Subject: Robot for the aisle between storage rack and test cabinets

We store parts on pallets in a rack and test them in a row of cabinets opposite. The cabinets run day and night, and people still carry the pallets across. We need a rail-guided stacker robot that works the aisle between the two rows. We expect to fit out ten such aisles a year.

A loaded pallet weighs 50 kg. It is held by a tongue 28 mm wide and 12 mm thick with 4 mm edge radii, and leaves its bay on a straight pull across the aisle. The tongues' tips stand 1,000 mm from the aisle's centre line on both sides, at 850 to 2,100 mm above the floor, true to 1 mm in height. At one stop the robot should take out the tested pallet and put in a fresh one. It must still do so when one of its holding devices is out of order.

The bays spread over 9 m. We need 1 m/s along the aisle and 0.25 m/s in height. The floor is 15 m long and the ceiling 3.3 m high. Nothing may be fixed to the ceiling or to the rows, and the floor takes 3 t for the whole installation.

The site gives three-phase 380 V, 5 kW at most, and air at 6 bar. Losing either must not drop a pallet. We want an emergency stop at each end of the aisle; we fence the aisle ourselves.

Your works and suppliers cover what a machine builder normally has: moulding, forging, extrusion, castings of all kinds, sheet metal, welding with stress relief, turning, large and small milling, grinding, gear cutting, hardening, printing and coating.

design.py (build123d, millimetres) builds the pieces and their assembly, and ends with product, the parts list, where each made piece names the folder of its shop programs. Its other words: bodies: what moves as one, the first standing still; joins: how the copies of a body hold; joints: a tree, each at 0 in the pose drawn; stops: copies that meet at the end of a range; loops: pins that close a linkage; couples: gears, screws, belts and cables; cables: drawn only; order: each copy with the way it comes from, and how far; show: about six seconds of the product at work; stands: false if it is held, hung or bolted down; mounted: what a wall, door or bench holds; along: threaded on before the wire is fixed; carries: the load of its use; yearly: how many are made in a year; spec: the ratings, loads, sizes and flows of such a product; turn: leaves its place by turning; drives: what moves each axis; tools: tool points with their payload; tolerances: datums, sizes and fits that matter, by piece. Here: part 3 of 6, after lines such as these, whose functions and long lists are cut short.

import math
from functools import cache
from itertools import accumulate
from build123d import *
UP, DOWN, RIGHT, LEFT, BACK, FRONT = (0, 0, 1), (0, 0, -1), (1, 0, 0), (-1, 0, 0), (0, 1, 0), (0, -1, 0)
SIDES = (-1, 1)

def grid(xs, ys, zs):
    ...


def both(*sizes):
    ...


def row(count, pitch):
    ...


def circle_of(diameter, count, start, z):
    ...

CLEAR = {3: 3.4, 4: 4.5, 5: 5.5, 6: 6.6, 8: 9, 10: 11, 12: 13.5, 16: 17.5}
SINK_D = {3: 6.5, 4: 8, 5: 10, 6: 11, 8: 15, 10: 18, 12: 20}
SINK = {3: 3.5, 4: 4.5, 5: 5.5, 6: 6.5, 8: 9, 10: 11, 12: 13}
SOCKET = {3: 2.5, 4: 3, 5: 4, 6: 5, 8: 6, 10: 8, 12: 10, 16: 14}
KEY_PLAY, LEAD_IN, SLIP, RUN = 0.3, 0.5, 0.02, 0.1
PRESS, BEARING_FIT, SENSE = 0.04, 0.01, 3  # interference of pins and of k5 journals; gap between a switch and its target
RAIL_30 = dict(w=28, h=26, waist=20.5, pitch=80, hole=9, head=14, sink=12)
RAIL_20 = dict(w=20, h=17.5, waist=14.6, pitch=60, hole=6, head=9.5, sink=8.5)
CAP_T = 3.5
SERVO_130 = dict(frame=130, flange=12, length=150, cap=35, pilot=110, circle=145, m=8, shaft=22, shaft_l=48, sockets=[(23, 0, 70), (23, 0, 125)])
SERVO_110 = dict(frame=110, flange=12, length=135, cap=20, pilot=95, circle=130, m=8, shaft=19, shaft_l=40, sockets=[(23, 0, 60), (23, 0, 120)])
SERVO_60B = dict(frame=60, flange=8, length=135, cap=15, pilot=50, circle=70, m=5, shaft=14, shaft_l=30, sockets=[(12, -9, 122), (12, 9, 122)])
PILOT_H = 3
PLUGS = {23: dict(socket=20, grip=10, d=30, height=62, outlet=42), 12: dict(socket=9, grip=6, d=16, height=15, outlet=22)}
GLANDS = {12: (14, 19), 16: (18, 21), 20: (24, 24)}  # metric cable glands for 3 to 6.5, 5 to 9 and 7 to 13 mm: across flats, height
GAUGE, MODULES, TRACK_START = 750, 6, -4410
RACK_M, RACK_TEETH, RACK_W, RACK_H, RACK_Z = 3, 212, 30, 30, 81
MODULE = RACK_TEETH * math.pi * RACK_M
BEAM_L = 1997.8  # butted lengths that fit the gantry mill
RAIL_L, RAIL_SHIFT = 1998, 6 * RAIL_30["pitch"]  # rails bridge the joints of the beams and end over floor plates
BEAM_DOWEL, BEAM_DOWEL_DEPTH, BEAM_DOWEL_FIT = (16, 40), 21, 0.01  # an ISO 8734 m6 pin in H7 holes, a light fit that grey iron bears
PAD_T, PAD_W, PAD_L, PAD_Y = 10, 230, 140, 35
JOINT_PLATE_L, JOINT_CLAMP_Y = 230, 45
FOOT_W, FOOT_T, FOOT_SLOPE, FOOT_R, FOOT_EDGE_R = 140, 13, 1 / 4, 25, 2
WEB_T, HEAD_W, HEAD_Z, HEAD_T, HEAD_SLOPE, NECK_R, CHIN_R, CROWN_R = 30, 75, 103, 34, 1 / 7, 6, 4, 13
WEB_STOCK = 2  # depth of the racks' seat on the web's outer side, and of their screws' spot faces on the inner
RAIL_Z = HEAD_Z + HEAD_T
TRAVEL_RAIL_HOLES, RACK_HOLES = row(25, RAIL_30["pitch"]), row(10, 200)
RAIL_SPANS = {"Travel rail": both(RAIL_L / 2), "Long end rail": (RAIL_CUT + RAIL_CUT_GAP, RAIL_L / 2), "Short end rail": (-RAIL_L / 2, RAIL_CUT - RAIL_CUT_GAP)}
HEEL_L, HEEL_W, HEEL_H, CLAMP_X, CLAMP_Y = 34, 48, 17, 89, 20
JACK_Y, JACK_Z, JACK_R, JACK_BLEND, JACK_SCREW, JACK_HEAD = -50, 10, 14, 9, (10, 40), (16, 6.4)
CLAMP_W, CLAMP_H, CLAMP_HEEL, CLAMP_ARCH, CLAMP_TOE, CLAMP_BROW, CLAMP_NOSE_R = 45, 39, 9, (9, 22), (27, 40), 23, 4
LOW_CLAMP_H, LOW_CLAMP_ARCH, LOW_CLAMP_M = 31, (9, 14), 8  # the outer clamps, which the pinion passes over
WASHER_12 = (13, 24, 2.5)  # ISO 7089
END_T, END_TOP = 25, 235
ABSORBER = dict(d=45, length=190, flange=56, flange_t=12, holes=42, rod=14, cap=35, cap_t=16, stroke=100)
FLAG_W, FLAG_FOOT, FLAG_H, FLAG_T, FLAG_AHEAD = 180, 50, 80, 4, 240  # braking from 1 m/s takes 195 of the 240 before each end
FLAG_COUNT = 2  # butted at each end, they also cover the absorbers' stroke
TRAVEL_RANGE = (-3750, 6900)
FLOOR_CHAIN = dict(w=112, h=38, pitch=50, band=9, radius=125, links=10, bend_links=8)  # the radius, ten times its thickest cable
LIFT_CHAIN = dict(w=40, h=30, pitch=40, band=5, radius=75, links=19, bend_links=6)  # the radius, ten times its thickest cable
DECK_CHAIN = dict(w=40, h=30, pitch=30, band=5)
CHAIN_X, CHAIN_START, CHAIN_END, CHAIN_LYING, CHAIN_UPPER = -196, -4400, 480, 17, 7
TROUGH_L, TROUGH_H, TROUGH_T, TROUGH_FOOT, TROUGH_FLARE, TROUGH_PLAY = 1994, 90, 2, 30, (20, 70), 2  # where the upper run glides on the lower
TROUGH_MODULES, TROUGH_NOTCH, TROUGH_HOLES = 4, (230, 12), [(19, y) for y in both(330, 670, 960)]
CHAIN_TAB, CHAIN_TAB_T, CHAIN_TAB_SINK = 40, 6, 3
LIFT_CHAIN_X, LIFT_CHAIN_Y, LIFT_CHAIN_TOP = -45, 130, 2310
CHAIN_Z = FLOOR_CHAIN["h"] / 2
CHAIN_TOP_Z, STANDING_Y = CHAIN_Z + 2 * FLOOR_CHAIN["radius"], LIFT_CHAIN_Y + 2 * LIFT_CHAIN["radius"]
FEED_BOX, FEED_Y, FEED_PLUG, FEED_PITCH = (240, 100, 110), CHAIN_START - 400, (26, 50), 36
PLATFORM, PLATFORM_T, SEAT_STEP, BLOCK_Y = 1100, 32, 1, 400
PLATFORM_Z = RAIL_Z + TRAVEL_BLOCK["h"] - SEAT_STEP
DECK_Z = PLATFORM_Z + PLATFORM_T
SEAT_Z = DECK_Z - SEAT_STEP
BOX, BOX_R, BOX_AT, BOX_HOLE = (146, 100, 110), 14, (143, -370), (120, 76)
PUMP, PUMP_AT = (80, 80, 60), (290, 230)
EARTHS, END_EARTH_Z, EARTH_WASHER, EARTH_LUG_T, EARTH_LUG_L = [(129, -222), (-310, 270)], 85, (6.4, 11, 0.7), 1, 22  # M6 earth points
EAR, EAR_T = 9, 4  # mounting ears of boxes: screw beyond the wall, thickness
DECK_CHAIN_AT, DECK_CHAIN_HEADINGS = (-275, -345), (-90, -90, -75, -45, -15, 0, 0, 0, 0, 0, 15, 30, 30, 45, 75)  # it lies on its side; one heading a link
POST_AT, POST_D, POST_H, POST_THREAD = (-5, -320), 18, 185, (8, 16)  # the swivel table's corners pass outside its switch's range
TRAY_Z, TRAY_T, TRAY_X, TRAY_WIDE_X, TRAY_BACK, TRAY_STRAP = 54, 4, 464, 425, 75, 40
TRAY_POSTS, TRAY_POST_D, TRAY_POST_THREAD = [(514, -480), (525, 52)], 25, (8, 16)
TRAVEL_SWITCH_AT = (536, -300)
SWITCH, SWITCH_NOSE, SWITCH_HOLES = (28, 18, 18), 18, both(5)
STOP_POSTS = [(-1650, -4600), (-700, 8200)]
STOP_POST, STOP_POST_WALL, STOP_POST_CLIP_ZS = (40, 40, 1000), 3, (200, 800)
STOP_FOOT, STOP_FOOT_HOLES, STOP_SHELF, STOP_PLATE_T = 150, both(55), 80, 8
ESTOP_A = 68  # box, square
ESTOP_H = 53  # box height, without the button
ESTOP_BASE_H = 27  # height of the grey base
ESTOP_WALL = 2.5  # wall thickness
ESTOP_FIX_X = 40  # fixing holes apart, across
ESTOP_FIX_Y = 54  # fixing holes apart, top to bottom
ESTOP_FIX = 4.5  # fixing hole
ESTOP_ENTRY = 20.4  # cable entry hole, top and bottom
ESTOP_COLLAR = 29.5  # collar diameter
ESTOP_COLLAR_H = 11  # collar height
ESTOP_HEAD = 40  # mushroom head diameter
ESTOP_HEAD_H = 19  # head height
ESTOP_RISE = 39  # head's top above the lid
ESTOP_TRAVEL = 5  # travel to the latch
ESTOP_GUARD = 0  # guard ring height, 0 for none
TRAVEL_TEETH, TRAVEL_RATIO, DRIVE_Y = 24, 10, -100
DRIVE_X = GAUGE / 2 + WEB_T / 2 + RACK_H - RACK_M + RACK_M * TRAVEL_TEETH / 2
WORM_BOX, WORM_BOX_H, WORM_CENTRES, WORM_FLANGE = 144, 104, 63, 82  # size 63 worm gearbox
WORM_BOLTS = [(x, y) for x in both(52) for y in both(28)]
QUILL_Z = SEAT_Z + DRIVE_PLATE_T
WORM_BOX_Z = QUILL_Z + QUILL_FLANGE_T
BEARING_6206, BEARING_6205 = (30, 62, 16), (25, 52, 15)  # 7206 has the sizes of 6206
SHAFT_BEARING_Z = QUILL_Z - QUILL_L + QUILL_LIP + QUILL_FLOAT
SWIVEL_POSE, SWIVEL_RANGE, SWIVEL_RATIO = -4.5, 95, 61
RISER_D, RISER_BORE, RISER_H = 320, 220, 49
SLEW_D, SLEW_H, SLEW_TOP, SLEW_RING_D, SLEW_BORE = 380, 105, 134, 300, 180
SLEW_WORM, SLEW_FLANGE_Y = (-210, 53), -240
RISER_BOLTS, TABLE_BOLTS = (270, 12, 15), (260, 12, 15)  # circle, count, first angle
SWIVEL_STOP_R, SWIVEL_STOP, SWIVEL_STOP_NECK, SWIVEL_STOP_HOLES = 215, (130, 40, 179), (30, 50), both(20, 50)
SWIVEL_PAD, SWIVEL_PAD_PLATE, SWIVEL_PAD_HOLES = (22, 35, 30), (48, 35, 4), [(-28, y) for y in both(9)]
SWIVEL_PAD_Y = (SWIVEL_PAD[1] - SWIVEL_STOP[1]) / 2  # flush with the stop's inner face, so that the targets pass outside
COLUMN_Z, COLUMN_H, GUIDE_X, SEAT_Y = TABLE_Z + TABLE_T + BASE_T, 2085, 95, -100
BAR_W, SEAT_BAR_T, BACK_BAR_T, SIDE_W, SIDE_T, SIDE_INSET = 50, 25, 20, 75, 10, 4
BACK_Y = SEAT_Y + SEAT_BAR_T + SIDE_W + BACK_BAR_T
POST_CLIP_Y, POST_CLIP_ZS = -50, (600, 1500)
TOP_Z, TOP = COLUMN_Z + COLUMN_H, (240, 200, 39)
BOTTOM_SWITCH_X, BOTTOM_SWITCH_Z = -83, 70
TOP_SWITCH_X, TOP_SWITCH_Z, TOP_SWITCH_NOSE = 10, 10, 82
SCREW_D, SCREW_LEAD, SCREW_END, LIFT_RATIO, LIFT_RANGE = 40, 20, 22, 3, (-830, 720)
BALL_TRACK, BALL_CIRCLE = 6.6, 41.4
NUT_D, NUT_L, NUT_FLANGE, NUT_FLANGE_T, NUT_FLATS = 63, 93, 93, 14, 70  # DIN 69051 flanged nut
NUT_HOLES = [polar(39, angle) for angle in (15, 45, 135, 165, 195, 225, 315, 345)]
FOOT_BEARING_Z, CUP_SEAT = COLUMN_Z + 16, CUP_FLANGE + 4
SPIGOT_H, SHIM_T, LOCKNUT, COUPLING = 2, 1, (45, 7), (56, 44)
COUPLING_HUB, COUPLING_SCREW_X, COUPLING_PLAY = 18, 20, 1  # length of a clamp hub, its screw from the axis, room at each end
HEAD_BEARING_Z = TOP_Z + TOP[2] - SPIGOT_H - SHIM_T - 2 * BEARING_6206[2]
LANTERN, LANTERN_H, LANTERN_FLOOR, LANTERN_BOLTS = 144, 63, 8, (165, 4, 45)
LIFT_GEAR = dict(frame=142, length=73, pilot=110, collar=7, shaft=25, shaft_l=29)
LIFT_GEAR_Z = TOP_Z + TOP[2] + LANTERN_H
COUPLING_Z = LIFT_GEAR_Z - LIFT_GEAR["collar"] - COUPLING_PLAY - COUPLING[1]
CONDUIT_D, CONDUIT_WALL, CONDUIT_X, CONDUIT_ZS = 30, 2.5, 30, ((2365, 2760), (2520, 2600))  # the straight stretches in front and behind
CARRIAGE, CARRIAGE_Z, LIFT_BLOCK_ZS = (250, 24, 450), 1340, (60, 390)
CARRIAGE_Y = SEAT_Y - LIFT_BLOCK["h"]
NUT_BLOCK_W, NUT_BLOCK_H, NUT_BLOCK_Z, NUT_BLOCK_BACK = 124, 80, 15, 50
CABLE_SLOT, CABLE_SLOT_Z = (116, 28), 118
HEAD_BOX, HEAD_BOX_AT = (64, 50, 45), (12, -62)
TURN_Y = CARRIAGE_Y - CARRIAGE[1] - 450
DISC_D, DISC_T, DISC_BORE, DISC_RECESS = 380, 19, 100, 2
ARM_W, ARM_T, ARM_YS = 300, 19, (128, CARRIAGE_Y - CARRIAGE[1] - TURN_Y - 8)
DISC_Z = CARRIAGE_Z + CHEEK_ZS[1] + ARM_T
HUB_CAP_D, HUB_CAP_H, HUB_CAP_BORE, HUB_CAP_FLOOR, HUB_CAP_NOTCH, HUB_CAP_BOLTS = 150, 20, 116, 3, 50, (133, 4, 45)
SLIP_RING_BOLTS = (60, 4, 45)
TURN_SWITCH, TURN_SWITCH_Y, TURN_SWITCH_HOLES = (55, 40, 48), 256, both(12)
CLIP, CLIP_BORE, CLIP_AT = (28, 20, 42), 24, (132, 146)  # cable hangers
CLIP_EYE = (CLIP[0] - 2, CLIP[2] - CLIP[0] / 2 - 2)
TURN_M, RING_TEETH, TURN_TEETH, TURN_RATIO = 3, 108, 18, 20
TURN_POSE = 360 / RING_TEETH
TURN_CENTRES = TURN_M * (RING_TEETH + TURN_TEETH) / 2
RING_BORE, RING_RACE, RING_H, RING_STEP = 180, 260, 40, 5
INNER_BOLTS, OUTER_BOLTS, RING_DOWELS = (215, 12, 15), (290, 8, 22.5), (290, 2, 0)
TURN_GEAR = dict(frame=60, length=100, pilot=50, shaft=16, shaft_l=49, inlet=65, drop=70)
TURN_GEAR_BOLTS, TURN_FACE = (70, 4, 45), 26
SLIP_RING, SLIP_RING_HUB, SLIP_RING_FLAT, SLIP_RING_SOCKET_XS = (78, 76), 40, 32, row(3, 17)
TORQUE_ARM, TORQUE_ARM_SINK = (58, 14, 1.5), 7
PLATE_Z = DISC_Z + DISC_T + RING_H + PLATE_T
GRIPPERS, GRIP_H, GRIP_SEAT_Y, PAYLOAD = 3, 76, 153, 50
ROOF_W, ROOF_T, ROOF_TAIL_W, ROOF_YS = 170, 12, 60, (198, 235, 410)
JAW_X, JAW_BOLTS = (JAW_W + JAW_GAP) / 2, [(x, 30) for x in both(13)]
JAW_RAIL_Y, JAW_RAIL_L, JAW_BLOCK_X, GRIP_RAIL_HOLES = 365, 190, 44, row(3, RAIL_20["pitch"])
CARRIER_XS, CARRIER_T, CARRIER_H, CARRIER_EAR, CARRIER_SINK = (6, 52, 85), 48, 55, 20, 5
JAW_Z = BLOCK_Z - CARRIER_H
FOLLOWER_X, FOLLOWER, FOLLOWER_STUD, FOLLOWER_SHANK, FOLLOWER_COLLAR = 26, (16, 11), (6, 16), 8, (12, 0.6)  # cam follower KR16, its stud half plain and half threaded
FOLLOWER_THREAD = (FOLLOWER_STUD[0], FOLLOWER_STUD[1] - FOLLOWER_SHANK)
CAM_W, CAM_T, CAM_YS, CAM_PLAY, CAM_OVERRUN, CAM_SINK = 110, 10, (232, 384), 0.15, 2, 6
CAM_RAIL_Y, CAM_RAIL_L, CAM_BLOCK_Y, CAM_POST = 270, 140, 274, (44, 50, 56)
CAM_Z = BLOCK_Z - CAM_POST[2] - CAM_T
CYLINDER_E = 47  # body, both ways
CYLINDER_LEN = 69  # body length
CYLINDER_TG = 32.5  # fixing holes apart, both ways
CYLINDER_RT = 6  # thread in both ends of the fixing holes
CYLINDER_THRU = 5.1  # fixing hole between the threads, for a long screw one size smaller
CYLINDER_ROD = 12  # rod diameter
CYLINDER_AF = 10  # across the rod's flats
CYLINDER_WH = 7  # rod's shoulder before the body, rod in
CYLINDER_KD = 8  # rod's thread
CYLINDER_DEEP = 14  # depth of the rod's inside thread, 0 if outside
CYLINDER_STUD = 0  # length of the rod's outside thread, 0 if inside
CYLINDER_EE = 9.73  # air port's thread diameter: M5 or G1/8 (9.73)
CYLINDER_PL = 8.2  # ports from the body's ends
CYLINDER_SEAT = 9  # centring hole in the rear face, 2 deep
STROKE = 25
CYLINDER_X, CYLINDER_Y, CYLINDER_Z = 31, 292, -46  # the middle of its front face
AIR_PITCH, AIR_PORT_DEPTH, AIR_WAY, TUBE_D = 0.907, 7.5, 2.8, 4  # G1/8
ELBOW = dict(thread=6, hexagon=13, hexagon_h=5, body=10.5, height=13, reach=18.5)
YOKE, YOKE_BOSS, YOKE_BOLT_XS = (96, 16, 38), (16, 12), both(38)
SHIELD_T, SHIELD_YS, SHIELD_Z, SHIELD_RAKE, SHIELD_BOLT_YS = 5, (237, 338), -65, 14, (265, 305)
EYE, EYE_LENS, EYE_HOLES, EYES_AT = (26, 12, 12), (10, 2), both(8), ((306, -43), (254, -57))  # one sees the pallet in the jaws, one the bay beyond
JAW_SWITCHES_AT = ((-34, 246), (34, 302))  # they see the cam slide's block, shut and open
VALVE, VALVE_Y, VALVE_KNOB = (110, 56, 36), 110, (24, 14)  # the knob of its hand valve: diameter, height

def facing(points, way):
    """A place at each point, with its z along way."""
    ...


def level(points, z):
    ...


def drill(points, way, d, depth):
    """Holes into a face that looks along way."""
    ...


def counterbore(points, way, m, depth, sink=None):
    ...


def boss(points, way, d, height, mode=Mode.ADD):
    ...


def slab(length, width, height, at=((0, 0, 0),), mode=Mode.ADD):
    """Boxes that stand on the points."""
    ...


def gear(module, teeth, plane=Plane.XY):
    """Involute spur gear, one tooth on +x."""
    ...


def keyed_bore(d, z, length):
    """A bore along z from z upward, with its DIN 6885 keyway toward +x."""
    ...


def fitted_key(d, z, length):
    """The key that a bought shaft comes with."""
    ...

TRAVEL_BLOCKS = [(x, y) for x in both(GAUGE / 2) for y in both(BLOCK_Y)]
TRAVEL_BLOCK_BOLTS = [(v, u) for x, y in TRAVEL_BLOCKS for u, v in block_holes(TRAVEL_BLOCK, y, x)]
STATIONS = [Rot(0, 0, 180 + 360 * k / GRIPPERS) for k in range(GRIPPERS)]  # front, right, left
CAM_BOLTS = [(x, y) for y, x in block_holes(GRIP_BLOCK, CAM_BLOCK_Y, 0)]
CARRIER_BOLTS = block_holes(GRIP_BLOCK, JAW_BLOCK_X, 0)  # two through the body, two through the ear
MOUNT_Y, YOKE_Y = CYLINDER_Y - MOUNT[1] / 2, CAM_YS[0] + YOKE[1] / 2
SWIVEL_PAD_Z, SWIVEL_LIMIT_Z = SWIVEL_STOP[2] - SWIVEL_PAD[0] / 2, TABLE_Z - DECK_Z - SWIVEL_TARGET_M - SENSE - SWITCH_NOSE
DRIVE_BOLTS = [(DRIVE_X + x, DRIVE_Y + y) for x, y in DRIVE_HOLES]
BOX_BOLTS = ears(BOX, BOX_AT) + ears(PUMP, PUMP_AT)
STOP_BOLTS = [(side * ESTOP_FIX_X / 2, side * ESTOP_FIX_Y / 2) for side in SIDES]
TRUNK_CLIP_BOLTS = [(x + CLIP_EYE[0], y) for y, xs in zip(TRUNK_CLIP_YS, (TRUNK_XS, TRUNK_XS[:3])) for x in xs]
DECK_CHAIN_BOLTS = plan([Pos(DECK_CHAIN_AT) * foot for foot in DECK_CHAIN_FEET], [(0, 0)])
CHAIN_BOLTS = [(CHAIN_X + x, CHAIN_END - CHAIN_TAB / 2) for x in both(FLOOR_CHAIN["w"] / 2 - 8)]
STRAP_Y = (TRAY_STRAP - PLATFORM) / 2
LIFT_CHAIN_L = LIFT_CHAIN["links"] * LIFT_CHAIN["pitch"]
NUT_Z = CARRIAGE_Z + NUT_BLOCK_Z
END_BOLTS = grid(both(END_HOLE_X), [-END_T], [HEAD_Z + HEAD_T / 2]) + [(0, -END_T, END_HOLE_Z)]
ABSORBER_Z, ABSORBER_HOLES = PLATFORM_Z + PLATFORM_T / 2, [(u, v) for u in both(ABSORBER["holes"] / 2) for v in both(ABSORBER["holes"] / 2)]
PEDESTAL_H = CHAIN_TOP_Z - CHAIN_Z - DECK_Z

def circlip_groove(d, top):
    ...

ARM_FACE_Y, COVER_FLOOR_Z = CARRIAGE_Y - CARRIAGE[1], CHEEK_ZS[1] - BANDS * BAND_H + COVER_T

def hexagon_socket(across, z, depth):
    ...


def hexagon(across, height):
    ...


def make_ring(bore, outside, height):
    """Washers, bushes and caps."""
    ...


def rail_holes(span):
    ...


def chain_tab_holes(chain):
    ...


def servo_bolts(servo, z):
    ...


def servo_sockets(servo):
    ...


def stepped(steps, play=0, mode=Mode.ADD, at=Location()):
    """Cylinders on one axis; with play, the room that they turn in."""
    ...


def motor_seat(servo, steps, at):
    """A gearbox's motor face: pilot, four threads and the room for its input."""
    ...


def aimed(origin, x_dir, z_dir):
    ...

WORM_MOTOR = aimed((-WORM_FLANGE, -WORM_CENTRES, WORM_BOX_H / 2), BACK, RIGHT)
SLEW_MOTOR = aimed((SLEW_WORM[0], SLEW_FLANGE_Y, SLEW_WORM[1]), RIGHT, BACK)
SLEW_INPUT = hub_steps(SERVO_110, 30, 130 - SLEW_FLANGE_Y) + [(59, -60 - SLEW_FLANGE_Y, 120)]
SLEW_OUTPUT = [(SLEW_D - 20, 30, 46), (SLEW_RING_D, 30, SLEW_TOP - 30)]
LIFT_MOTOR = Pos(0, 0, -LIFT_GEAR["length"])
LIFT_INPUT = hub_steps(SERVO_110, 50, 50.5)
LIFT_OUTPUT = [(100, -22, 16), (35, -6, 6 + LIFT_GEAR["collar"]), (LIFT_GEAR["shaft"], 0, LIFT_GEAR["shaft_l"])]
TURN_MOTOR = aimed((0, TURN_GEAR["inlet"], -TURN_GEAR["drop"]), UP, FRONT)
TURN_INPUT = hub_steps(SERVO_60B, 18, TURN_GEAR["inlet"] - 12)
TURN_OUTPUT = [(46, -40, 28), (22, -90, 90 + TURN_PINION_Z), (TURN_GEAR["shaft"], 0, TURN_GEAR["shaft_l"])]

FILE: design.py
def make_slewing_drive():
    x, z = SLEW_WORM
    frame = SERVO_110["frame"]
    with BuildPart() as case:
        boss([(0, 0, 0)], UP, SLEW_D, SLEW_H)
        chamfer(case.edges().filter_by(GeomType.CIRCLE), 10)
        boss([(x, 150, z)], FRONT, 96, 150 - SLEW_FLANGE_Y)
        slab(frame, 20, frame, [(x, SLEW_FLANGE_Y + 10, z - frame / 2)])
        drill([(0, 0, SLEW_H)], UP, SLEW_BORE, SLEW_H)
        drill(circle_of(*RISER_BOLTS, 0), DOWN, 12, 24)
        stepped(SLEW_OUTPUT, RUN, Mode.SUBTRACT)
        motor_seat(SERVO_110, SLEW_INPUT, SLEW_MOTOR)
    return case.part


def make_slewing_output():
    with BuildPart() as ring:
        stepped(SLEW_OUTPUT + [(SLEW_BORE + 40 - RUN, SLEW_TOP, 2 * PILOT_H)])
        boss([(0, 0, 0)], UP, SLEW_BORE, 2 * SLEW_TOP, Mode.SUBTRACT)
        drill(circle_of(*TABLE_BOLTS, SLEW_TOP), UP, 12, 24)
    return ring.part


def make_lift_gearbox():
    with BuildPart() as case:
        with BuildSketch():
            RectangleRounded(LIFT_GEAR["frame"], LIFT_GEAR["frame"], 8)
        extrude(amount=-LIFT_GEAR["length"])
        boss([(0, 0, 0)], UP, LIFT_GEAR["pilot"], PILOT_H)
        counterbore(circle_of(*LANTERN_BOLTS, -LIFT_GEAR["length"]), DOWN, 10, LIFT_GEAR["length"])
        stepped(LIFT_OUTPUT, RUN, Mode.SUBTRACT)
        motor_seat(SERVO_110, LIFT_INPUT, LIFT_MOTOR)
    return case.part


def make_turn_gearbox():
    frame = TURN_GEAR["frame"]
    with BuildPart() as case:
        with BuildSketch():
            RectangleRounded(frame, frame, 4)
        extrude(amount=-TURN_GEAR["length"])
        slab(frame, TURN_GEAR["inlet"], frame, [(0, TURN_GEAR["inlet"] / 2, -TURN_GEAR["length"])])
        boss([(0, 0, 0)], UP, TURN_GEAR["pilot"], 2 * PILOT_H)
        drill(circle_of(*TURN_GEAR_BOLTS, 0), UP, 5, 13)
        stepped(TURN_OUTPUT, RUN, Mode.SUBTRACT)
        motor_seat(SERVO_60B, TURN_INPUT, TURN_MOTOR)
    return case.part


def make_gear_output(gearbox, steps):
    with BuildPart() as carrier:
        stepped(steps)
        fitted_key(gearbox["shaft"], gearbox["shaft_l"] - 20, 18)
        drill([(0, 0, gearbox["shaft_l"])], UP, 5, 13)
    return carrier.part


SCREW_Z = FOOT_BEARING_Z - 5
THREAD_ZS = (FOOT_BEARING_Z + BEARING_6205[2] + 3 - SCREW_Z, HEAD_BEARING_Z - 10 - SCREW_Z)
LOCKNUT_Z = HEAD_BEARING_Z + 2 * BEARING_6206[2]


def make_ball_screw():
    """From the foot: 6205 journal, thread, journal of the 7206 pair with its M30 x 1.5 end, keyed drive end."""
    low, high = THREAD_ZS
    drive, end = COUPLING_Z - COUPLING_PLAY - SCREW_Z, COUPLING[1] / 2
    with BuildPart() as track:
        with BuildLine():
            Helix(SCREW_LEAD, SCREW_LEAD, BALL_CIRCLE / 2)
        with BuildSketch(Plane.XZ):
            with Locations((BALL_CIRCLE / 2, 0)):
                Circle(BALL_TRACK / 2)
        sweep(is_frenet=True)
    with BuildPart() as screw:
        stepped([(BEARING_6205[0] + BEARING_FIT, 0, low), (32, low - 3, 3), (SCREW_D, low, high - low), (38, high, 10), (BEARING_6206[0], high, drive - high), (SCREW_END, drive, end)])
        with Locations(*grid([0], [0], range(low + SCREW_LEAD // 2, high - SCREW_LEAD - 5, SCREW_LEAD))):
            add(track.part, mode=Mode.SUBTRACT)
        fitted_key(SCREW_END, drive + 2, end - 4)
        circlip_groove(BEARING_6205[0], FOOT_BEARING_Z - SCREW_Z)
    return screw.part


def make_ball_nut():
    with BuildPart() as nut:
        with BuildSketch():
            Circle(NUT_FLANGE / 2)
            Rectangle(NUT_FLANGE, NUT_FLATS, mode=Mode.INTERSECT)
        extrude(amount=-NUT_FLANGE_T)
        boss([(0, 0, 0)], UP, NUT_D - SLIP, NUT_L - NUT_FLANGE_T)
        drill(level(NUT_HOLES, 0), UP, CLEAR[8], NUT_FLANGE_T)
        drill([(0, 0, -NUT_FLANGE_T)], DOWN, SCREW_D + 0.4, NUT_L)
    return nut.part


def make_locknut():
    with BuildPart() as nut:
        add(make_ring(BEARING_6206[0], *LOCKNUT))
        chamfer(nut.edges().filter_by(GeomType.CIRCLE).group_by(SortBy.RADIUS)[-1].sort_by(Axis.Z)[0], 3)
        slab(5, 5, LOCKNUT[1], circle_of(LOCKNUT[0], 4, 0, 0), Mode.SUBTRACT)
    return nut.part


def make_coupling():
    """Two slit, keyed hubs; the sockets of their clamp screws look toward -y."""
    d, length = COUPLING
    hubs = (0, length - COUPLING_HUB)
    screws = [(COUPLING_SCREW_X, -d / 2, z + COUPLING_HUB / 2) for z in hubs]
    with BuildPart() as coupling:
        stepped([(d - 12, 0, length), (d, length / 2 - 1, 2), *[(d, z, COUPLING_HUB) for z in hubs]])
        keyed_bore(SCREW_END, 0, length / 2)
        keyed_bore(LIFT_GEAR["shaft"], length / 2, length / 2)
        slab(d / 2, 1.5, COUPLING_HUB, grid([d / 4], [0], hubs), Mode.SUBTRACT)
        drill(screws, FRONT, SINK_D[6], d / 4)
        drill(screws, FRONT, SOCKET[6], d / 4 + 3)
    return coupling.part


SLIP_RING_Z = HUB_CAP_FLOOR - HUB_CAP_H
SLIP_RING_TOP = PLATE_Z - DISC_Z - SLIP_RING_Z  # the turning plate's top, from the slip ring's foot
SLIP_RING_CORE = [(SLIP_RING_HUB, 20, SLIP_RING_TOP - 21), (SLIP_RING_HUB + 10, 24, SLIP_RING[1] - 30)]
SLIP_RING_SOCKETS = grid(SLIP_RING_SOCKET_XS, [SLIP_RING_FLAT], [-SLIP_RING_Z / 2])  # air, valve supply, bus


def make_slip_ring_stator():
    with BuildPart() as stator:
        boss([(0, 0, 0)], UP, *SLIP_RING)
        slab(SLIP_RING[0], SLIP_RING[0], -SLIP_RING_Z, [(0, SLIP_RING_FLAT + SLIP_RING[0] / 2, 0)], Mode.SUBTRACT)
        boss(SLIP_RING_SOCKETS, BACK, 12, PLUGS[12]["grip"])
        drill(circle_of(*SLIP_RING_BOLTS, 0), DOWN, 5, 9)
        stepped(SLIP_RING_CORE, RUN, Mode.SUBTRACT)
    return stator.part


def make_slip_ring_rotor():
    length, width, thick = TORQUE_ARM
    with BuildPart() as rotor:
        stepped(SLIP_RING_CORE)
        with BuildSketch(Plane.XY.offset(SLIP_RING_TOP - TORQUE_ARM_SINK)):
            with Locations((length / 2, 0)):
                SlotCenterToCenter(length, width)
            with Locations((length, 0)):
                Circle(CLEAR[4] / 2, mode=Mode.SUBTRACT)
        extrude(amount=thick)
    return rotor.part


RACE_STEPS = [(RING_RACE - RUN, -DISC_RECESS, RING_H - RING_STEP + DISC_RECESS), (RING_RACE + 12, RING_H / 2 - 6, 12)]  # the ball row is one ridge


def make_ring_inner():
    with BuildPart() as ring:
        stepped(RACE_STEPS)
        drill([(0, 0, -DISC_RECESS)], DOWN, RING_BORE, RING_H)
        drill(circle_of(*INNER_BOLTS, -DISC_RECESS), DOWN, 10, 22)
    return ring.part


def make_ring_gear():
    with BuildPart() as ring:
        extrude(gear(TURN_M, RING_TEETH, Plane.XY.offset(RING_STEP)), TURN_FACE, dir=UP)
        boss([(0, 0, RING_STEP)], UP, TURN_M * (RING_TEETH - 4), RING_H - RING_STEP)
        stepped(RACE_STEPS + [(RING_RACE - RUN, 0, RING_H)], RUN, Mode.SUBTRACT)
        drill(circle_of(*OUTER_BOLTS, RING_H), UP, 8, 18)
        drill(circle_of(*RING_DOWELS, RING_H), UP, 8 - PRESS, 12)
    return ring.part


def make_box(size, ports=(), ear_way=(0, 1), glands=(), radius=5):
    """A closed box with a lid seam, two mounting ears, round ports (point, way, diameter, length) and cable glands (point, way, thread)."""
    length, width, height = size
    span = (length * ear_way[0] + width * ear_way[1]) / 2 + EAR
    with BuildPart() as box:
        with BuildSketch():
            RectangleRounded(length, width, radius)
        extrude(amount=height)
        fillet(box.edges().group_by(Axis.Z)[-1], radius - 2)
        with BuildSketch(Plane.XY.offset(0.8 * height)):
            Rectangle(length + 2, width + 2)
            RectangleRounded(length - 2, width - 2, radius - 1, mode=Mode.SUBTRACT)
        extrude(amount=1, mode=Mode.SUBTRACT)
        with BuildSketch():
            SlotCenterToCenter(2 * span, 16, rotation=90 * ear_way[1])
        extrude(amount=EAR_T)
        drill([(s * ear_way[0], s * ear_way[1], EAR_T) for s in both(span)], UP, CLEAR[5], EAR_T)
        for point, way, d, out in ports:
            boss([point], way, d, out)
        for point, way, m in glands:
            with BuildSketch(Plane(origin=point, z_dir=way)):
                RegularPolygon(GLANDS[m][0] / 2, 6, major_radius=False)
            extrude(amount=GLANDS[m][1])
    return box.part


GLAND = 10  # how far a port or membrane gland stands out
FEED_PLUGS = grid(row(6, FEED_PITCH), [FEED_BOX[1] / 2], (30, 30 + FEED_PITCH))  # power, earth and air below, encoders and signals above
FEED_EARTHS = [((side * FEED_BOX[0] / 2, 25, 60), (side, 0, 0), 12) for side in SIDES]
FEED_STOPS = [((-FEED_BOX[0] / 2, y, 25), LEFT, 16) for y in both(25)]

BOX_GLANDS = {
    "trunk": ((-25, -14, 0), DOWN, 20), "travel switch": ((30, -18, 0), DOWN, 12),
    "bottom switch": ((-25, 20, 0), DOWN, 12), "head": ((5, 20, 0), DOWN, 16), "top switch": ((35, 20, 0), DOWN, 12),
    "swivel home": ((-BOX[0] / 2, -26, 66), LEFT, 12), "earth": ((EARTHS[0][0] - BOX_AT[0], BOX[1] / 2, 25), BACK, 12),
    "swivel limit": ((18, BOX[1] / 2, 25), BACK, 12), "lubricator": ((46, BOX[1] / 2, 25), BACK, 12),
}
HEAD_GLAND_Z = CABLE_SLOT_Z - NUT_BLOCK_Z - NUT_BLOCK_H
HEAD_GLANDS = {"in": ((20, HEAD_BOX[1] / 2, HEAD_GLAND_Z), BACK, 16), "head": ((-2, -HEAD_BOX[1] / 2, HEAD_GLAND_Z), FRONT, 16), "turn switch": ((21, -HEAD_BOX[1] / 2, HEAD_GLAND_Z), FRONT, 12)}
PUMP_GLANDS = grid([-PUMP[0] / 2], row(5, 14), [25])


def make_junction_box():
    return make_box(BOX, glands=BOX_GLANDS.values(), radius=BOX_R)


def make_feed_box():
    return make_box(FEED_BOX, [(point, BACK, *FEED_PLUG) for point in FEED_PLUGS], (1, 0), FEED_EARTHS + FEED_STOPS)


def make_head_box():
    return make_box(HEAD_BOX, ear_way=(1, 0), glands=HEAD_GLANDS.values())


def make_grease_pump():
    return make_box(PUMP, [((0, 0, PUMP[2]), UP, 70, 90), *[(p, LEFT, 12, GLAND) for p in PUMP_GLANDS]])


def make_estop_base():
    with BuildPart() as base:
        with BuildSketch():
            RectangleRounded(ESTOP_A, ESTOP_A, 5)
        extrude(amount=ESTOP_BASE_H)
        with BuildSketch(Plane.XY.offset(ESTOP_WALL)):
            RectangleRounded(ESTOP_A - 2 * ESTOP_WALL, ESTOP_A - 2 * ESTOP_WALL, 5 - ESTOP_WALL / 2)
        extrude(amount=ESTOP_BASE_H, mode=Mode.SUBTRACT)
        with GridLocations(ESTOP_FIX_X, ESTOP_FIX_Y, 2, 2):
            Cylinder(ESTOP_FIX / 2, 4 * ESTOP_WALL, mode=Mode.SUBTRACT)
        with Locations(Location((0, 0, ESTOP_BASE_H / 2), (90, 0, 0))):
            Cylinder(ESTOP_ENTRY / 2, 2 * ESTOP_A, mode=Mode.SUBTRACT)
    return base.part


def make_estop_lid():
    with BuildPart() as lid:
        with BuildSketch(Plane.XY.offset(ESTOP_BASE_H)):
            RectangleRounded(ESTOP_A, ESTOP_A, 5)
        extrude(amount=ESTOP_H - ESTOP_BASE_H)
        fillet(lid.edges().group_by(Axis.Z)[-1], 2)
        with BuildSketch(Plane.XY.offset(ESTOP_BASE_H)):
            RectangleRounded(ESTOP_A - 2 * ESTOP_WALL, ESTOP_A - 2 * ESTOP_WALL, 5 - ESTOP_WALL / 2)
        extrude(amount=ESTOP_H - ESTOP_BASE_H - ESTOP_WALL, mode=Mode.SUBTRACT)
        if ESTOP_GUARD:  # ring with two gaps for the fingers that turn the head
            with Locations((0, 0, ESTOP_H - 0.5)):
                Cylinder(ESTOP_HEAD / 2 + 12, ESTOP_GUARD + 0.5, align=(Align.CENTER, Align.CENTER, Align.MIN))
            with Locations((0, 0, ESTOP_H)):
                Cylinder(ESTOP_HEAD / 2 + 9, ESTOP_GUARD, align=(Align.CENTER, Align.CENTER, Align.MIN), mode=Mode.SUBTRACT)
            with Locations((0, 0, ESTOP_H + 0.65 * ESTOP_GUARD)):
                Box(2 * ESTOP_A, 0.8 * ESTOP_HEAD, ESTOP_GUARD, mode=Mode.SUBTRACT)
        with Locations((0, 0, ESTOP_H)):
            Cylinder(11.1, 4 * ESTOP_WALL, mode=Mode.SUBTRACT)
            with GridLocations(ESTOP_A - 13, ESTOP_A - 13, 2, 2):  # sunk lid screws
                Cylinder(3, 3, mode=Mode.SUBTRACT)
    return lid.part


def make_estop_collar():
    with BuildPart() as collar:
        with Locations((0, 0, ESTOP_H)):
            Cylinder(ESTOP_COLLAR / 2, ESTOP_COLLAR_H, align=(Align.CENTER, Align.CENTER, Align.MIN))
        fillet(collar.edges().group_by(Axis.Z)[-1], 1.2)
        with Locations((0, 0, ESTOP_H - 10)):
            Cylinder(11, 10, align=(Align.CENTER, Align.CENTER, Align.MIN))
        with Locations((0, 0, ESTOP_H - 9)):  # fixing ring under the lid
            Cylinder(14.5, 9 - ESTOP_WALL, align=(Align.CENTER, Align.CENTER, Align.MIN))
        with Locations((0, 0, ESTOP_H + ESTOP_COLLAR_H)):
            Cylinder(9.15, 2 * ESTOP_TRAVEL + 2, mode=Mode.SUBTRACT)
    return collar.part


def make_estop_head():
    top = ESTOP_H + ESTOP_RISE
    with BuildPart() as head:
        with Locations((0, 0, top - ESTOP_HEAD_H / 2)):
            Cylinder(ESTOP_HEAD / 2, ESTOP_HEAD_H)
        fillet(head.edges().group_by(Axis.Z)[-1], 0.5 * ESTOP_HEAD_H)
        fillet(head.edges().group_by(Axis.Z)[0], 1.5)
        with Locations((0, 0, ESTOP_H + ESTOP_COLLAR_H - 0.8)):
            Cylinder(9, ESTOP_RISE - ESTOP_COLLAR_H - 2, align=(Align.CENTER, Align.CENTER, Align.MIN))
        with BuildSketch(Plane.XY.offset(top)):  # arrows that show the way to turn
            for a in (0, 120, 240):
                SlotArc(CenterArc((0, 0), 0.19 * ESTOP_HEAD, a, 60), 0.035 * ESTOP_HEAD)
                with Locations(Location((0.19 * ESTOP_HEAD * math.cos(math.radians(a)), 0.19 * ESTOP_HEAD * math.sin(math.radians(a)), 0), (0, 0, a + 30))):
                    RegularPolygon(0.07 * ESTOP_HEAD, 3)
        extrude(amount=-0.7, mode=Mode.SUBTRACT)
    return head.part


def make_entry_seal():
    """A membrane gland in the stop station's wall, whose outer face is z = 0; unpierced, it is a plug."""
    with BuildPart() as seal:
        stepped([(ESTOP_ENTRY + 1.2, -ESTOP_WALL - 2, 2), (ESTOP_ENTRY, -ESTOP_WALL, ESTOP_WALL), (ESTOP_ENTRY + 5, 0, 3), (12, 0, GLAND)])
    return seal.part


def make_earth_lug():
    """Lies on z = 0, its crimp barrel toward +x."""
    with BuildPart() as lug:
        add(make_ring(*EARTH_WASHER[:2], EARTH_LUG_T))
        slab(EARTH_LUG_L - 4, 7, EARTH_LUG_T, [(EARTH_LUG_L / 2 + 2, 0, 0)])
        boss([(EARTH_LUG_L, 0, 3.5)], LEFT, 6.5, 10)
    return lug.part


VALVE_INLETS = grid(both(15), [-VALVE[1] / 2], [21])  # air; supply and bus
VALVE_OUTLETS = grid(both(45), [VALVE[1] / 2], (22, 10))  # to the rear and the front of each cylinder
VALVE_SWITCH_PORTS, VALVE_EYE_PORTS = grid(both(28), [VALVE[1] / 2], [20]), grid([-VALVE[0] / 2], both(16), [20])
AIR_PORTS = grid([0], [-CYLINDER_E / 2], (CYLINDER_PL, CYLINDER_LEN - CYLINDER_PL))


def make_valve_unit():
    faces = ((VALVE_INLETS, FRONT), (VALVE_OUTLETS + VALVE_SWITCH_PORTS, BACK), (VALVE_EYE_PORTS, LEFT))
    ports = [(point, way, 9, GLAND) for points, way in faces for point in points]
    return make_box(VALVE, ports + [((0, 0, VALVE[2]), UP, *VALVE_KNOB)], (1, 0))


def make_cylinder_body():
    cap, half = 2 * CYLINDER_PL, CYLINDER_E / 2
    corners = [(x, y) for x in (-CYLINDER_TG / 2, CYLINDER_TG / 2) for y in (-CYLINDER_TG / 2, CYLINDER_TG / 2)]
    low, high = (Align.CENTER, Align.CENTER, Align.MIN), (Align.CENTER, Align.CENTER, Align.MAX)
    with BuildPart() as body:
        for z, side, height in ((0, CYLINDER_E, cap), (cap, CYLINDER_E - 0.6, CYLINDER_LEN - 2 * cap), (CYLINDER_LEN - cap, CYLINDER_E, cap)):  # cap, barrel, cap
            with BuildSketch(Plane.XY.offset(z)):
                RectangleRounded(side, side, 0.1 * CYLINDER_E)
            extrude(amount=height)
        with BuildSketch(Plane.XY.offset(cap)):  # T-grooves for sensors, on three sides of the barrel
            with Locations((half - 1, 0), (1 - half, 0)):
                Rectangle(3, 5.2)
            with Locations((half - 3.4, 0), (3.4 - half, 0)):
                Rectangle(2.2, 6.4)
            with Locations((0, half - 1)):
                Rectangle(5.2, 3)
            with Locations((0, half - 3.4)):
                Rectangle(6.4, 2.2)
        extrude(amount=CYLINDER_LEN - 2 * cap, mode=Mode.SUBTRACT)
        with Locations(*[(x, y, 0) for x, y in corners]):
            Cylinder(CYLINDER_THRU / 2, CYLINDER_LEN, align=low, mode=Mode.SUBTRACT)
            Cylinder(CYLINDER_RT / 2, 2 * CYLINDER_RT, align=low, mode=Mode.SUBTRACT)
        with Locations(*[(x, y, CYLINDER_LEN) for x, y in corners]):
            Cylinder(CYLINDER_RT / 2, 2 * CYLINDER_RT, align=high, mode=Mode.SUBTRACT)
        with Locations(*[Location((0, -half, z), (90, 0, 0)) for z in (CYLINDER_PL, CYLINDER_LEN - CYLINDER_PL)]):
            Cylinder(CYLINDER_EE / 2, 4.5 if CYLINDER_EE == 5 else 7.5, align=high, mode=Mode.SUBTRACT)  # air ports
        Cylinder(CYLINDER_SEAT / 2, 2, align=low, mode=Mode.SUBTRACT)
        with Locations((0, 0, CYLINDER_LEN)):
            Cylinder(CYLINDER_ROD / 2 + 0.1, CYLINDER_LEN - cap, align=high, mode=Mode.SUBTRACT)
            Cylinder(CYLINDER_ROD / 2 + 2, 1, align=high, mode=Mode.SUBTRACT)  # the rod seal's seat
    return body.part


def make_cylinder_rod():
    top = CYLINDER_LEN + CYLINDER_WH
    low, high = (Align.CENTER, Align.CENTER, Align.MIN), (Align.CENTER, Align.CENTER, Align.MAX)
    with BuildPart() as rod:
        with Locations((0, 0, top)):
            Cylinder(CYLINDER_ROD / 2, top - 2 * CYLINDER_PL - 0.5, align=high)
        chamfer(rod.faces().sort_by(Axis.Z)[-1].edges(), 0.5)
        with Locations((CYLINDER_AF / 2 + 5, 0, top), (-CYLINDER_AF / 2 - 5, 0, top)):
            Box(10, CYLINDER_ROD, CYLINDER_WH - 1, align=high, mode=Mode.SUBTRACT)  # flats for a spanner
        with Locations((0, 0, top)):
            if CYLINDER_STUD:
                Cylinder(CYLINDER_KD / 2, CYLINDER_STUD, align=low)
            else:
                Cylinder(CYLINDER_KD / 2, CYLINDER_DEEP, align=high, mode=Mode.SUBTRACT)
    return rod.part


def make_air_elbow():  # stud, swivel and collar are one solid
    """Its seat on z = 0, its tube toward +x."""
    height, body, reach = ELBOW["height"], ELBOW["body"], ELBOW["reach"]
    with BuildPart() as elbow:
        hexagon(ELBOW["hexagon"], ELBOW["hexagon_h"])
        stepped([(CYLINDER_EE, -ELBOW["thread"], ELBOW["thread"]), (body, 0, height + body / 2)])
        boss([(0, 0, height)], RIGHT, body - 0.5, reach)
        drill([(0, 0, -ELBOW["thread"])], DOWN, AIR_WAY, ELBOW["thread"] + height)
        drill([(reach, 0, height)], RIGHT, TUBE_D, reach + TUBE_D / 2)
    return elbow.part


def make_cam_follower():  # stud and roller are one solid
    (d, width), (collar, gap) = FOLLOWER, FOLLOWER_COLLAR
    with BuildPart() as follower:
        stepped([(collar, 0, width + 2 * gap), (d, gap, width)])
        boss([(0, 0, 0)], DOWN, FOLLOWER_STUD[0] - SLIP, FOLLOWER_SHANK)
        boss([(0, 0, -FOLLOWER_SHANK)], DOWN, *FOLLOWER_THREAD)
        hexagon_socket(SOCKET[5], width + 2 * gap, 4)
    return follower.part


def make_switch(nose=SWITCH_NOSE):
    """Inductive block switch: lies on z = 0 and senses at its +x end, the long one sideways."""
    length = SWITCH[0] + nose - SWITCH_NOSE
    with BuildPart() as switch:
        slab(length, *SWITCH[1:], [(nose - length / 2, 0, 0)])
        chamfer(switch.edges().group_by(Axis.X)[-1], 1)
        drill(grid([0], SWITCH_HOLES, [SWITCH[2]]), UP, CLEAR[3], SWITCH[2])
    return switch.part


def make_turn_switch():
    """Its top sees each gripper pass."""
    length, width, height = TURN_SWITCH
    with BuildPart() as switch:
        slab(length, width, height, [(length / 2, 0, -height)])
        fillet(switch.edges().filter_by(Axis.Y), 4)
        boss([(length / 2, 0, -height)], DOWN, 14, GLAND)
        drill(grid([length], TURN_SWITCH_HOLES, [-ARM_T / 2]), RIGHT, CLEAR[5], length)
    return switch.part


def make_photo_eye():
    """Lies on z = 0 and looks toward +x."""
    length, _, thick = EYE
    with BuildPart() as eye:
        slab(*EYE)
        fillet(eye.edges().filter_by(Axis.X), 2)
        boss([(length / 2, 0, thick / 2)], RIGHT, *EYE_LENS)
        drill(grid(EYE_HOLES, [0], [thick]), UP, CLEAR[3], thick)
    return eye.part


def make_cable_hanger():
    """Hangs from z = 0; the cables pass along y."""
    with BuildPart() as hanger:
        slab(*CLIP, [(CLIP_EYE[0], 0, -CLIP[2])])
        fillet(hanger.edges().filter_by(Axis.Y).group_by(Axis.Z)[0], 8)
        slab(CLIP[0], CLIP[1], EAR_T, [(5, 0, -EAR_T)])
        drill([(0, 0, 0)], UP, CLEAR[5], EAR_T)
        drill([(CLIP_EYE[0], CLIP[1] / 2, -CLIP_EYE[1])], BACK, CLIP_BORE, CLIP[1])
    return hanger.part


# ---------------------------------------------------------------- where everything sits

def on(frame, points, way=UP):
    return [frame * place for place in facing(points, way)]


def at(frame, points, turn=Location()):
    return [frame * Pos(point) * turn for point in points]


def plugged(motor, servo, outlets):
    plug = PLUGS[servo["sockets"][0][0]]
    return [motor * aimed((x + plug["socket"] - plug["grip"], y, z), outlet, RIGHT) for (x, y, z), outlet in zip(servo_sockets(servo), outlets)]


def motor_screws(motor, servo):
    return on(motor, servo_bolts(servo, -servo["flange"]), DOWN)


FLOOR, FLIP, ABOUT = Location(), Rot(180, 0, 0), Rot(0, 0, 180)
MODULE_YS = [TRACK_START + MODULE * (k + 0.5) for k in range(MODULES)]
OUTWARD = {side: Rot(0, 0, 90 - 90 * side) for side in SIDES}  # +x outward, +y toward the next beam
RUNS = [[Pos(side * GAUGE / 2, y, 0) * OUTWARD[side] for y in MODULE_YS[::side]] for side in SIDES]
JOINTS = [beam * Pos(0, MODULE / 2, 0) for run in RUNS for beam in run[:-1]]
RAIL_SEAT = Pos(0, -RAIL_SHIFT, RAIL_Z) * Rot(0, 0, 90)
RAILS = {"Travel rail": [module * RAIL_SEAT for run in RUNS for module in run[1:]], "Long end rail": [run[0] * RAIL_SEAT for run in RUNS],
         "Short end rail": [run[-1] * Pos(0, MODULE, 0) * RAIL_SEAT for run in RUNS]}
RAIL_FIXINGS = [(f"{name}-{k + 1}", rail * Pos(x, 0, 0)) for name, rails in RAILS.items() for k, rail in enumerate(rails) for x in rail_holes(RAIL_SPANS[name])]
PAD_YS = [y + v + PAD_Y for y in MODULE_YS for v in both(MODULE / 4)]
PADS = [Pos(side * GAUGE / 2, y, 0) * OUTWARD[side] for side in SIDES for y in PAD_YS]
CLAMPS = [Pos(0, CLAMP_Y, PAD_T) * pad * Pos(-CLAMP_X, 0, 0) for pad in PADS]
LOW_CLAMPS = [pad * Pos(CLAMP_X, 0, PAD_T) * ABOUT for pad in PADS + [place * Pos(0, y, 0) for place in JOINTS for y in both(JOINT_CLAMP_Y)]]
TRACK_ENDS = [Pos(x, RUNS[1][k].position.Y, 0) * turn * Pos(0, -BEAM_L / 2, 0) for k, turn in ((0, FLOOR), (-1, ABOUT)) for x in both(GAUGE / 2)]
ABSORBERS = [end * aimed((0, -END_T, ABSORBER_Z), RIGHT, BACK) for end in TRACK_ENDS]
FLAGS = [Pos(TRAVEL_SWITCH_AT[0] + SWITCH_NOSE + SENSE, TRAVEL_SWITCH_AT[1] + end + side * ((k + 0.5) * FLAG_W - FLAG_AHEAD), 0) for end, side in zip(TRAVEL_RANGE, SIDES) for k in range(FLAG_COUNT)]
CHAIN_BEND_Y = CHAIN_END + CHAIN_UPPER * FLOOR_CHAIN["links"] * FLOOR_CHAIN["pitch"]
DRIVE = Pos(DRIVE_X, DRIVE_Y, 0)
TRAVEL_R = RACK_M * TRAVEL_TEETH / 2
MESHED = DRIVE * Rot(0, 0, -math.degrees((TRACK_START - DRIVE_Y) % (math.pi * RACK_M) / TRAVEL_R))
TRAVEL_MOTOR = DRIVE * Pos(0, 0, WORM_BOX_Z) * WORM_MOTOR
SLEW = Pos(0, 0, SEAT_Z + RISER_H)
SWIVEL_MOTOR = SLEW * SLEW_MOTOR
SWIVEL_SWITCH = aimed((*POST_AT, DECK_Z + POST_H), BACK, UP)
SWIVEL_POST = Pos(0, SWIVEL_STOP_R, DECK_Z)
SWIVEL_LIMIT = SWIVEL_POST * aimed((0, SWIVEL_STOP[1] / 2, SWIVEL_LIMIT_Z), UP, BACK)
SWIVEL_PADS = [SWIVEL_POST * aimed((side * SWIVEL_STOP_NECK[0] / 2, SWIVEL_PAD_Y, SWIVEL_PAD_Z), UP, (side, 0, 0)) for side in SIDES]
TRUNK_CLIPS = at(FLOOR, level(TRUNK_CLIP_BOLTS, PLATFORM_Z), ABOUT)
TRACK_EARTHS = [end * aimed((0, -END_T, END_EARTH_Z), (-side, 0, 0), FRONT) for end, side in zip(TRACK_ENDS, SIDES)]
DECK_EARTHS = [aimed((*point, DECK_Z), way, UP) for point, way in zip(EARTHS, (FRONT, BACK))]
STOP_FEET = [Pos(point) * turn for point, turn in zip(STOP_POSTS, (Rot(0, 0, -90), ABOUT))]  # +y toward the track
STOP_STATIONS = [foot * Pos(0, 0, STOP_POST[2] + 2 * STOP_PLATE_T) for foot in STOP_FEET]
STOP_CLIPS = [foot * aimed((0, STOP_POST[1] / 2, STOP_PLATE_T + z), RIGHT, FRONT) for foot in STOP_FEET for z in STOP_POST_CLIP_ZS]
STOP_ENTRIES = [station * aimed((0, side * ESTOP_A / 2, ESTOP_BASE_H / 2), UP, (0, side, 0)) for station in STOP_STATIONS for side in SIDES]
TRAVEL_SWITCH = Pos(*TRAVEL_SWITCH_AT, TRAY_Z + TRAY_T)
SWUNG = Rot(0, 0, SWIVEL_POSE)
COLUMN = SWUNG * Pos(0, 0, COLUMN_Z)
LIFT_GEARBOX = SWUNG * aimed((0, 0, LIFT_GEAR_Z), LEFT, DOWN)
LIFT_SERVO = LIFT_GEARBOX * LIFT_MOTOR
BOTTOM_SWITCH = COLUMN * aimed((BOTTOM_SWITCH_X, BACK_Y, BOTTOM_SWITCH_Z), RIGHT, BACK)
TOP_SWITCH = SWUNG * aimed((TOP_SWITCH_X, -TOP[1] / 2, TOP_Z + TOP_SWITCH_Z), DOWN, FRONT)
SADDLES = [SWUNG * turn * Pos(CONDUIT_X, TOP[1] / 2, TOP_Z) for turn in (ABOUT, FLOOR)]
POST_CLIPS = [COLUMN * aimed((side * (GUIDE_X + BAR_W / 2 - SIDE_INSET), POST_CLIP_Y, z), BACK, (-side, 0, 0)) for side in SIDES for z in POST_CLIP_ZS]
STANDING = SWUNG * aimed((LIFT_CHAIN_X, STANDING_Y, LIFT_CHAIN_TOP - 2 * LIFT_CHAIN_L), LEFT, BACK)
RISING = SWUNG * aimed((LIFT_CHAIN_X, LIFT_CHAIN_Y, LIFT_CHAIN_TOP - LIFT_CHAIN_L), LEFT, BACK)
TAB_SCREWS = [(x, y, z - CHAIN_TAB_T + CHAIN_TAB_SINK) for x, y, z in chain_tab_holes(LIFT_CHAIN)]
CAR, ARM, NUT = SWUNG * Pos(0, CARRIAGE_Y, CARRIAGE_Z), SWUNG * Pos(0, ARM_FACE_Y, CARRIAGE_Z), SWUNG * Pos(0, 0, NUT_Z)
DISC, PLATE = SWUNG * Pos(0, TURN_Y, DISC_Z), SWUNG * Pos(0, TURN_Y, PLATE_Z) * Rot(0, 0, TURN_POSE)
ARM_CLIPS = [DISC * Pos(side * CLIP_AT[0], CLIP_AT[1], -ARM_T) * OUTWARD[side] for side in SIDES]
TURN_GEARBOX = DISC * Pos(0, TURN_CENTRES, 0)
TURN_SERVO = TURN_GEARBOX * TURN_MOTOR
GRIPS = [PLATE * station * Pos(0, 0, -SEAT_STEP) for station in STATIONS]
VALVES = [grip * Pos(0, VALVE_Y, SEAT_STEP) for grip in GRIPS]
# In each gripper
CYLINDERS = [aimed((side * CYLINDER_X, CYLINDER_Y + CYLINDER_LEN, CYLINDER_Z), (0, 0, side), FRONT) for side in SIDES]
ELBOWS = [aimed((cylinder * Pos(port)).position, outlet, (side, 0, 0)) for cylinder, side in zip(CYLINDERS, SIDES) for port, outlet in zip(AIR_PORTS, ((0, -1, 1), UP))]
JAW_SWITCHES = [aimed((x, y, GRIP_H), BACK, DOWN) for x, y in JAW_SWITCHES_AT]
EYES = [aimed((-ROOF_W / 2 - SHIELD_T, y, z), BACK, LEFT) for y, z in EYES_AT]
HANDS = {"left": -1, "right": 1}
SWITCH_SCREWS = grid([0], SWITCH_HOLES, [SWITCH[2]])
RAIL_20_SEAT, RAIL_30_SEAT = (rail["h"] - rail["sink"] for rail in (RAIL_20, RAIL_30))


def in_grippers(places):
    return [grip * place for grip in GRIPS for place in places]


def cam_slide(grip):
    return {
        "Cam block": [grip * aimed((0, CAM_BLOCK_Y, GRIP_H), BACK, DOWN)],
        "Cam post": [grip * Pos(0, 0, CAM_Z + CAM_T)],
        "Cam plate": [grip * Pos(0, 0, CAM_Z)],
        "Cam plate screw with thread lock": on(grip, level(CAM_BOLTS, CAM_Z + CAM_SINK), DOWN),
        "Rod yoke": [grip * Pos(0, YOKE_Y, CAM_Z)],
        "Yoke screw with thread lock": on(grip, grid(YOKE_BOLT_XS, [YOKE_Y], [CAM_Z + CAM_T])),
        "Piston rod": [grip * cylinder * Pos(0, 0, STROKE) for cylinder in CYLINDERS],
        "Rod screw with thread lock": on(grip, grid(both(CYLINDER_X), [CAM_YS[0] + SINK[8]], [CYLINDER_Z]), FRONT),
    }


def jaw_slide(grip, side):
    middle = grip * Pos(0, JAW_RAIL_Y, JAW_Z)
    carrier = middle * OUTWARD[side]
    return {
        "Jaw block": [grip * Pos(side * JAW_BLOCK_X, JAW_RAIL_Y, GRIP_H) * FLIP],
        "Jaw carrier": [carrier],
        "Carrier screw with thread lock": on(carrier, level(CARRIER_BOLTS[:2], CARRIER_SINK), DOWN),
        "Carrier ear screw with thread lock": on(carrier, level(CARRIER_BOLTS[2:], CARRIER_H - CARRIER_EAR), DOWN),
        "Cam follower": on(carrier, [(FOLLOWER_X, 0, 0)], DOWN),
        "Jaw": [middle * Pos(side * JAW_X, CARRIER_T / 2, 0)],
        "Jaw screw with thread lock": on(middle, [(side * JAW_X + x, -CARRIER_T / 2, z) for x, z in JAW_BOLTS], FRONT),
    }


BODIES = {
    "track": {
        "Floor plate": PADS,
        "Joint plate": JOINTS,
        "Clamp block": [Pos(clamp.position) for clamp in CLAMPS],
        "Beam": RUNS[0],
        "Rack beam": RUNS[1],
        "Beam dowel": [beam * aimed((0, BEAM_L / 2 - BEAM_DOWEL_DEPTH, HEAD_Z + HEAD_T / 2), RIGHT, BACK) for run in RUNS for beam in run[:-1]],
        "Jack screw": [Pos(0, JACK_Y, JACK_Z) * clamp * aimed((CLAMP_X - FOOT_W / 2 - JACK_SCREW[1], 0, 0), BACK, LEFT) for clamp in CLAMPS],
        "Beam clamp": CLAMPS,
        "Clamp washer": [clamp * Pos(0, 0, CLAMP_H) for clamp in CLAMPS],
        "Clamp screw": [clamp * Pos(0, 0, CLAMP_H + WASHER_12[2]) for clamp in CLAMPS],
        "Low clamp": LOW_CLAMPS,
        "Low clamp screw": [clamp * Pos(0, 0, LOW_CLAMP_H) for clamp in LOW_CLAMPS],
        "Travel rail": RAILS["Travel rail"],
        "Long end rail": RAILS["Long end rail"],
        "Short end rail": RAILS["Short end rail"],
        "Travel rail screw": [hole * Pos(0, 0, RAIL_30_SEAT) for _, hole in RAIL_FIXINGS],
        "Rail cap": [hole * Pos(0, 0, RAIL_30["h"] - CAP_T) for _, hole in RAIL_FIXINGS],
        "Travel rack": [module * aimed((WEB_T / 2, 0, RACK_Z), BACK, RIGHT) for module in RUNS[1]],
        "Rack screw": [p for module in RUNS[1] for p in on(module, grid([WEB_STOCK - WEB_T / 2], RACK_HOLES, [RACK_Z]), LEFT)],
        "End plate": TRACK_ENDS,
        "End plate screw": [p for end in TRACK_ENDS for p in on(end, END_BOLTS, FRONT)],
        "Track buffer": ABSORBERS,
        "Track buffer screw": [p for absorber in ABSORBERS for p in on(absorber, level(ABSORBER_HOLES, -ABSORBER["flange_t"]), DOWN)],
        "Limit flag": FLAGS,
        "Trough side": [Pos(CHAIN_X, y, 0) * OUTWARD[side] * Pos(FLOOR_CHAIN["w"] / 2 + TROUGH_PLAY, 0, 0) for side in SIDES for y in MODULE_YS[-TROUGH_MODULES:]],
        "Lying chain": [Pos(CHAIN_X, CHAIN_START, CHAIN_Z)],
        "Fixed chain end": [Pos(CHAIN_X, CHAIN_START, CHAIN_Z) * Rot(0, 180, 0)],
        "Feed connector box": [Pos(CHAIN_X, FEED_Y, 0)],
        "Track earth lock washer": TRACK_EARTHS,
        "Track earth lug": [point * Pos(0, 0, EARTH_WASHER[2]) for point in TRACK_EARTHS],
        "Track earth screw": [point * Pos(0, 0, EARTH_WASHER[2] + EARTH_LUG_T) for point in TRACK_EARTHS],
        "Stop post foot": STOP_FEET,
        "Stop post": [foot * Pos(0, 0, STOP_PLATE_T) for foot in STOP_FEET],
        "Stop post shelf": STOP_STATIONS,
        "Stop post hanger": STOP_CLIPS,
        "Stop post hanger screw": [clip * Pos(0, 0, -EAR_T) * FLIP for clip in STOP_CLIPS],
        "Emergency stop base": STOP_STATIONS,
        "Stop station screw": [p for station in STOP_STATIONS for p in on(station, level(STOP_BOLTS, ESTOP_WALL))],
        "Emergency stop lid": STOP_STATIONS,
        "Emergency stop collar": STOP_STATIONS,
        "Emergency stop button": STOP_STATIONS,
        "Entry seal": STOP_ENTRIES,
    },
    "platform": {
        "Travel block": at(FLOOR, level(TRAVEL_BLOCKS, RAIL_Z), Rot(0, 0, 90)),
        "Platform": [Pos(0, 0, PLATFORM_Z)],
        "Travel block screw": on(FLOOR, level(TRAVEL_BLOCK_BOLTS, DECK_Z - SINK[10])),
        "Upper chain": [Pos(CHAIN_X, CHAIN_END, CHAIN_TOP_Z)],
        "Floor chain bend": [Pos(CHAIN_X, CHAIN_BEND_Y, CHAIN_Z + FLOOR_CHAIN["radius"])],
        "Moving chain end": [Pos(CHAIN_X, CHAIN_END, CHAIN_TOP_Z) * Rot(0, 180, 0)],
        "Chain pedestal": [Pos(CHAIN_X, CHAIN_END, DECK_Z)],
        "Chain end screw": on(FLOOR, level(CHAIN_BOLTS, DECK_Z + PEDESTAL_H + CHAIN_TAB_T)),
        "Drive plate": [DRIVE * Pos(0, 0, SEAT_Z)],
        "Drive plate washer": on(FLOOR, level(DRIVE_BOLTS, QUILL_Z)),
        "Drive plate screw": on(FLOOR, level(DRIVE_BOLTS, QUILL_Z + WASHER_12[2])),
        "Quill": [DRIVE * Pos(0, 0, QUILL_Z)],
        "Shaft bearing outer ring": [DRIVE * Pos(0, 0, SHAFT_BEARING_Z)],
        "Travel gearbox": [DRIVE * Pos(0, 0, WORM_BOX_Z)],
        "Travel gearbox screw": on(DRIVE, level(WORM_BOLTS, WORM_BOX_Z + WORM_BOX_H)),
        "Travel motor": [TRAVEL_MOTOR],
        "Travel motor screw": motor_screws(TRAVEL_MOTOR, SERVO_130),
        "Riser": [Pos(0, 0, SEAT_Z)],
        "Swivel gearbox": [SLEW],
        "Riser screw": on(FLOOR, circle_of(*RISER_BOLTS, PLATFORM_Z), DOWN),
        "Swivel motor": [SWIVEL_MOTOR],
        "Swivel motor screw": motor_screws(SWIVEL_MOTOR, SERVO_110),
        "Straight plug": plugged(TRAVEL_MOTOR, SERVO_130, (UP, UP)) + plugged(SWIVEL_MOTOR, SERVO_110, (UP, UP)),
        "Guard post": at(FLOOR, level(TRAY_POSTS, TRAY_Z + TRAY_T)),
        "Guard post screw": on(FLOOR, level(TRAY_POSTS, DECK_Z)),
        "Pinion guard": [Pos(0, 0, TRAY_Z)],

        "Pinion guard screw with thread lock": on(FLOOR, level(TRAY_POSTS, TRAY_Z), DOWN) + on(FLOOR, [(PLATFORM / 2 + TRAY_T, STRAP_Y, PLATFORM_Z + PLATFORM_T / 2)], RIGHT),
        "Deck chain": [aimed((*DECK_CHAIN_AT, DECK_Z + DECK_CHAIN["w"] / 2), UP, BACK)],
        "Deck chain screw": on(FLOOR, level(DECK_CHAIN_BOLTS, DECK_Z + EAR_T)),
        "Switch post": [Pos(*POST_AT, DECK_Z)],
        "Switch post screw": on(FLOOR, level([POST_AT], PLATFORM_Z), DOWN),
        "Swivel stop": [SWIVEL_POST],
        "Swivel stop screw": on(FLOOR, grid(SWIVEL_STOP_HOLES, [SWIVEL_STOP_R], [PLATFORM_Z]), DOWN),
        "Swivel buffer": SWIVEL_PADS,
        "Swivel buffer screw": [p for pad in SWIVEL_PADS for p in on(pad, level(SWIVEL_PAD_HOLES, SWIVEL_PAD_PLATE[2]))],
        "Platform switch": [TRAVEL_SWITCH, SWIVEL_SWITCH, SWIVEL_LIMIT],
        "Platform switch screw": [p for switch in (TRAVEL_SWITCH, SWIVEL_SWITCH, SWIVEL_LIMIT) for p in on(switch, SWITCH_SCREWS)],
        "Junction box": [Pos(*BOX_AT, DECK_Z)],
        "Grease pump": [Pos(*PUMP_AT, DECK_Z)],
        "Trunk hanger": TRUNK_CLIPS,
        "Trunk hanger screw with thread lock": [clip * Pos(0, 0, -EAR_T) * FLIP for clip in TRUNK_CLIPS],
        "Deck screw": on(FLOOR, level(BOX_BOLTS, DECK_Z + EAR_T)),
        "Deck earth lock washer": DECK_EARTHS,
        "Deck earth lug": [point * Pos(0, 0, EARTH_WASHER[2]) for point in DECK_EARTHS],
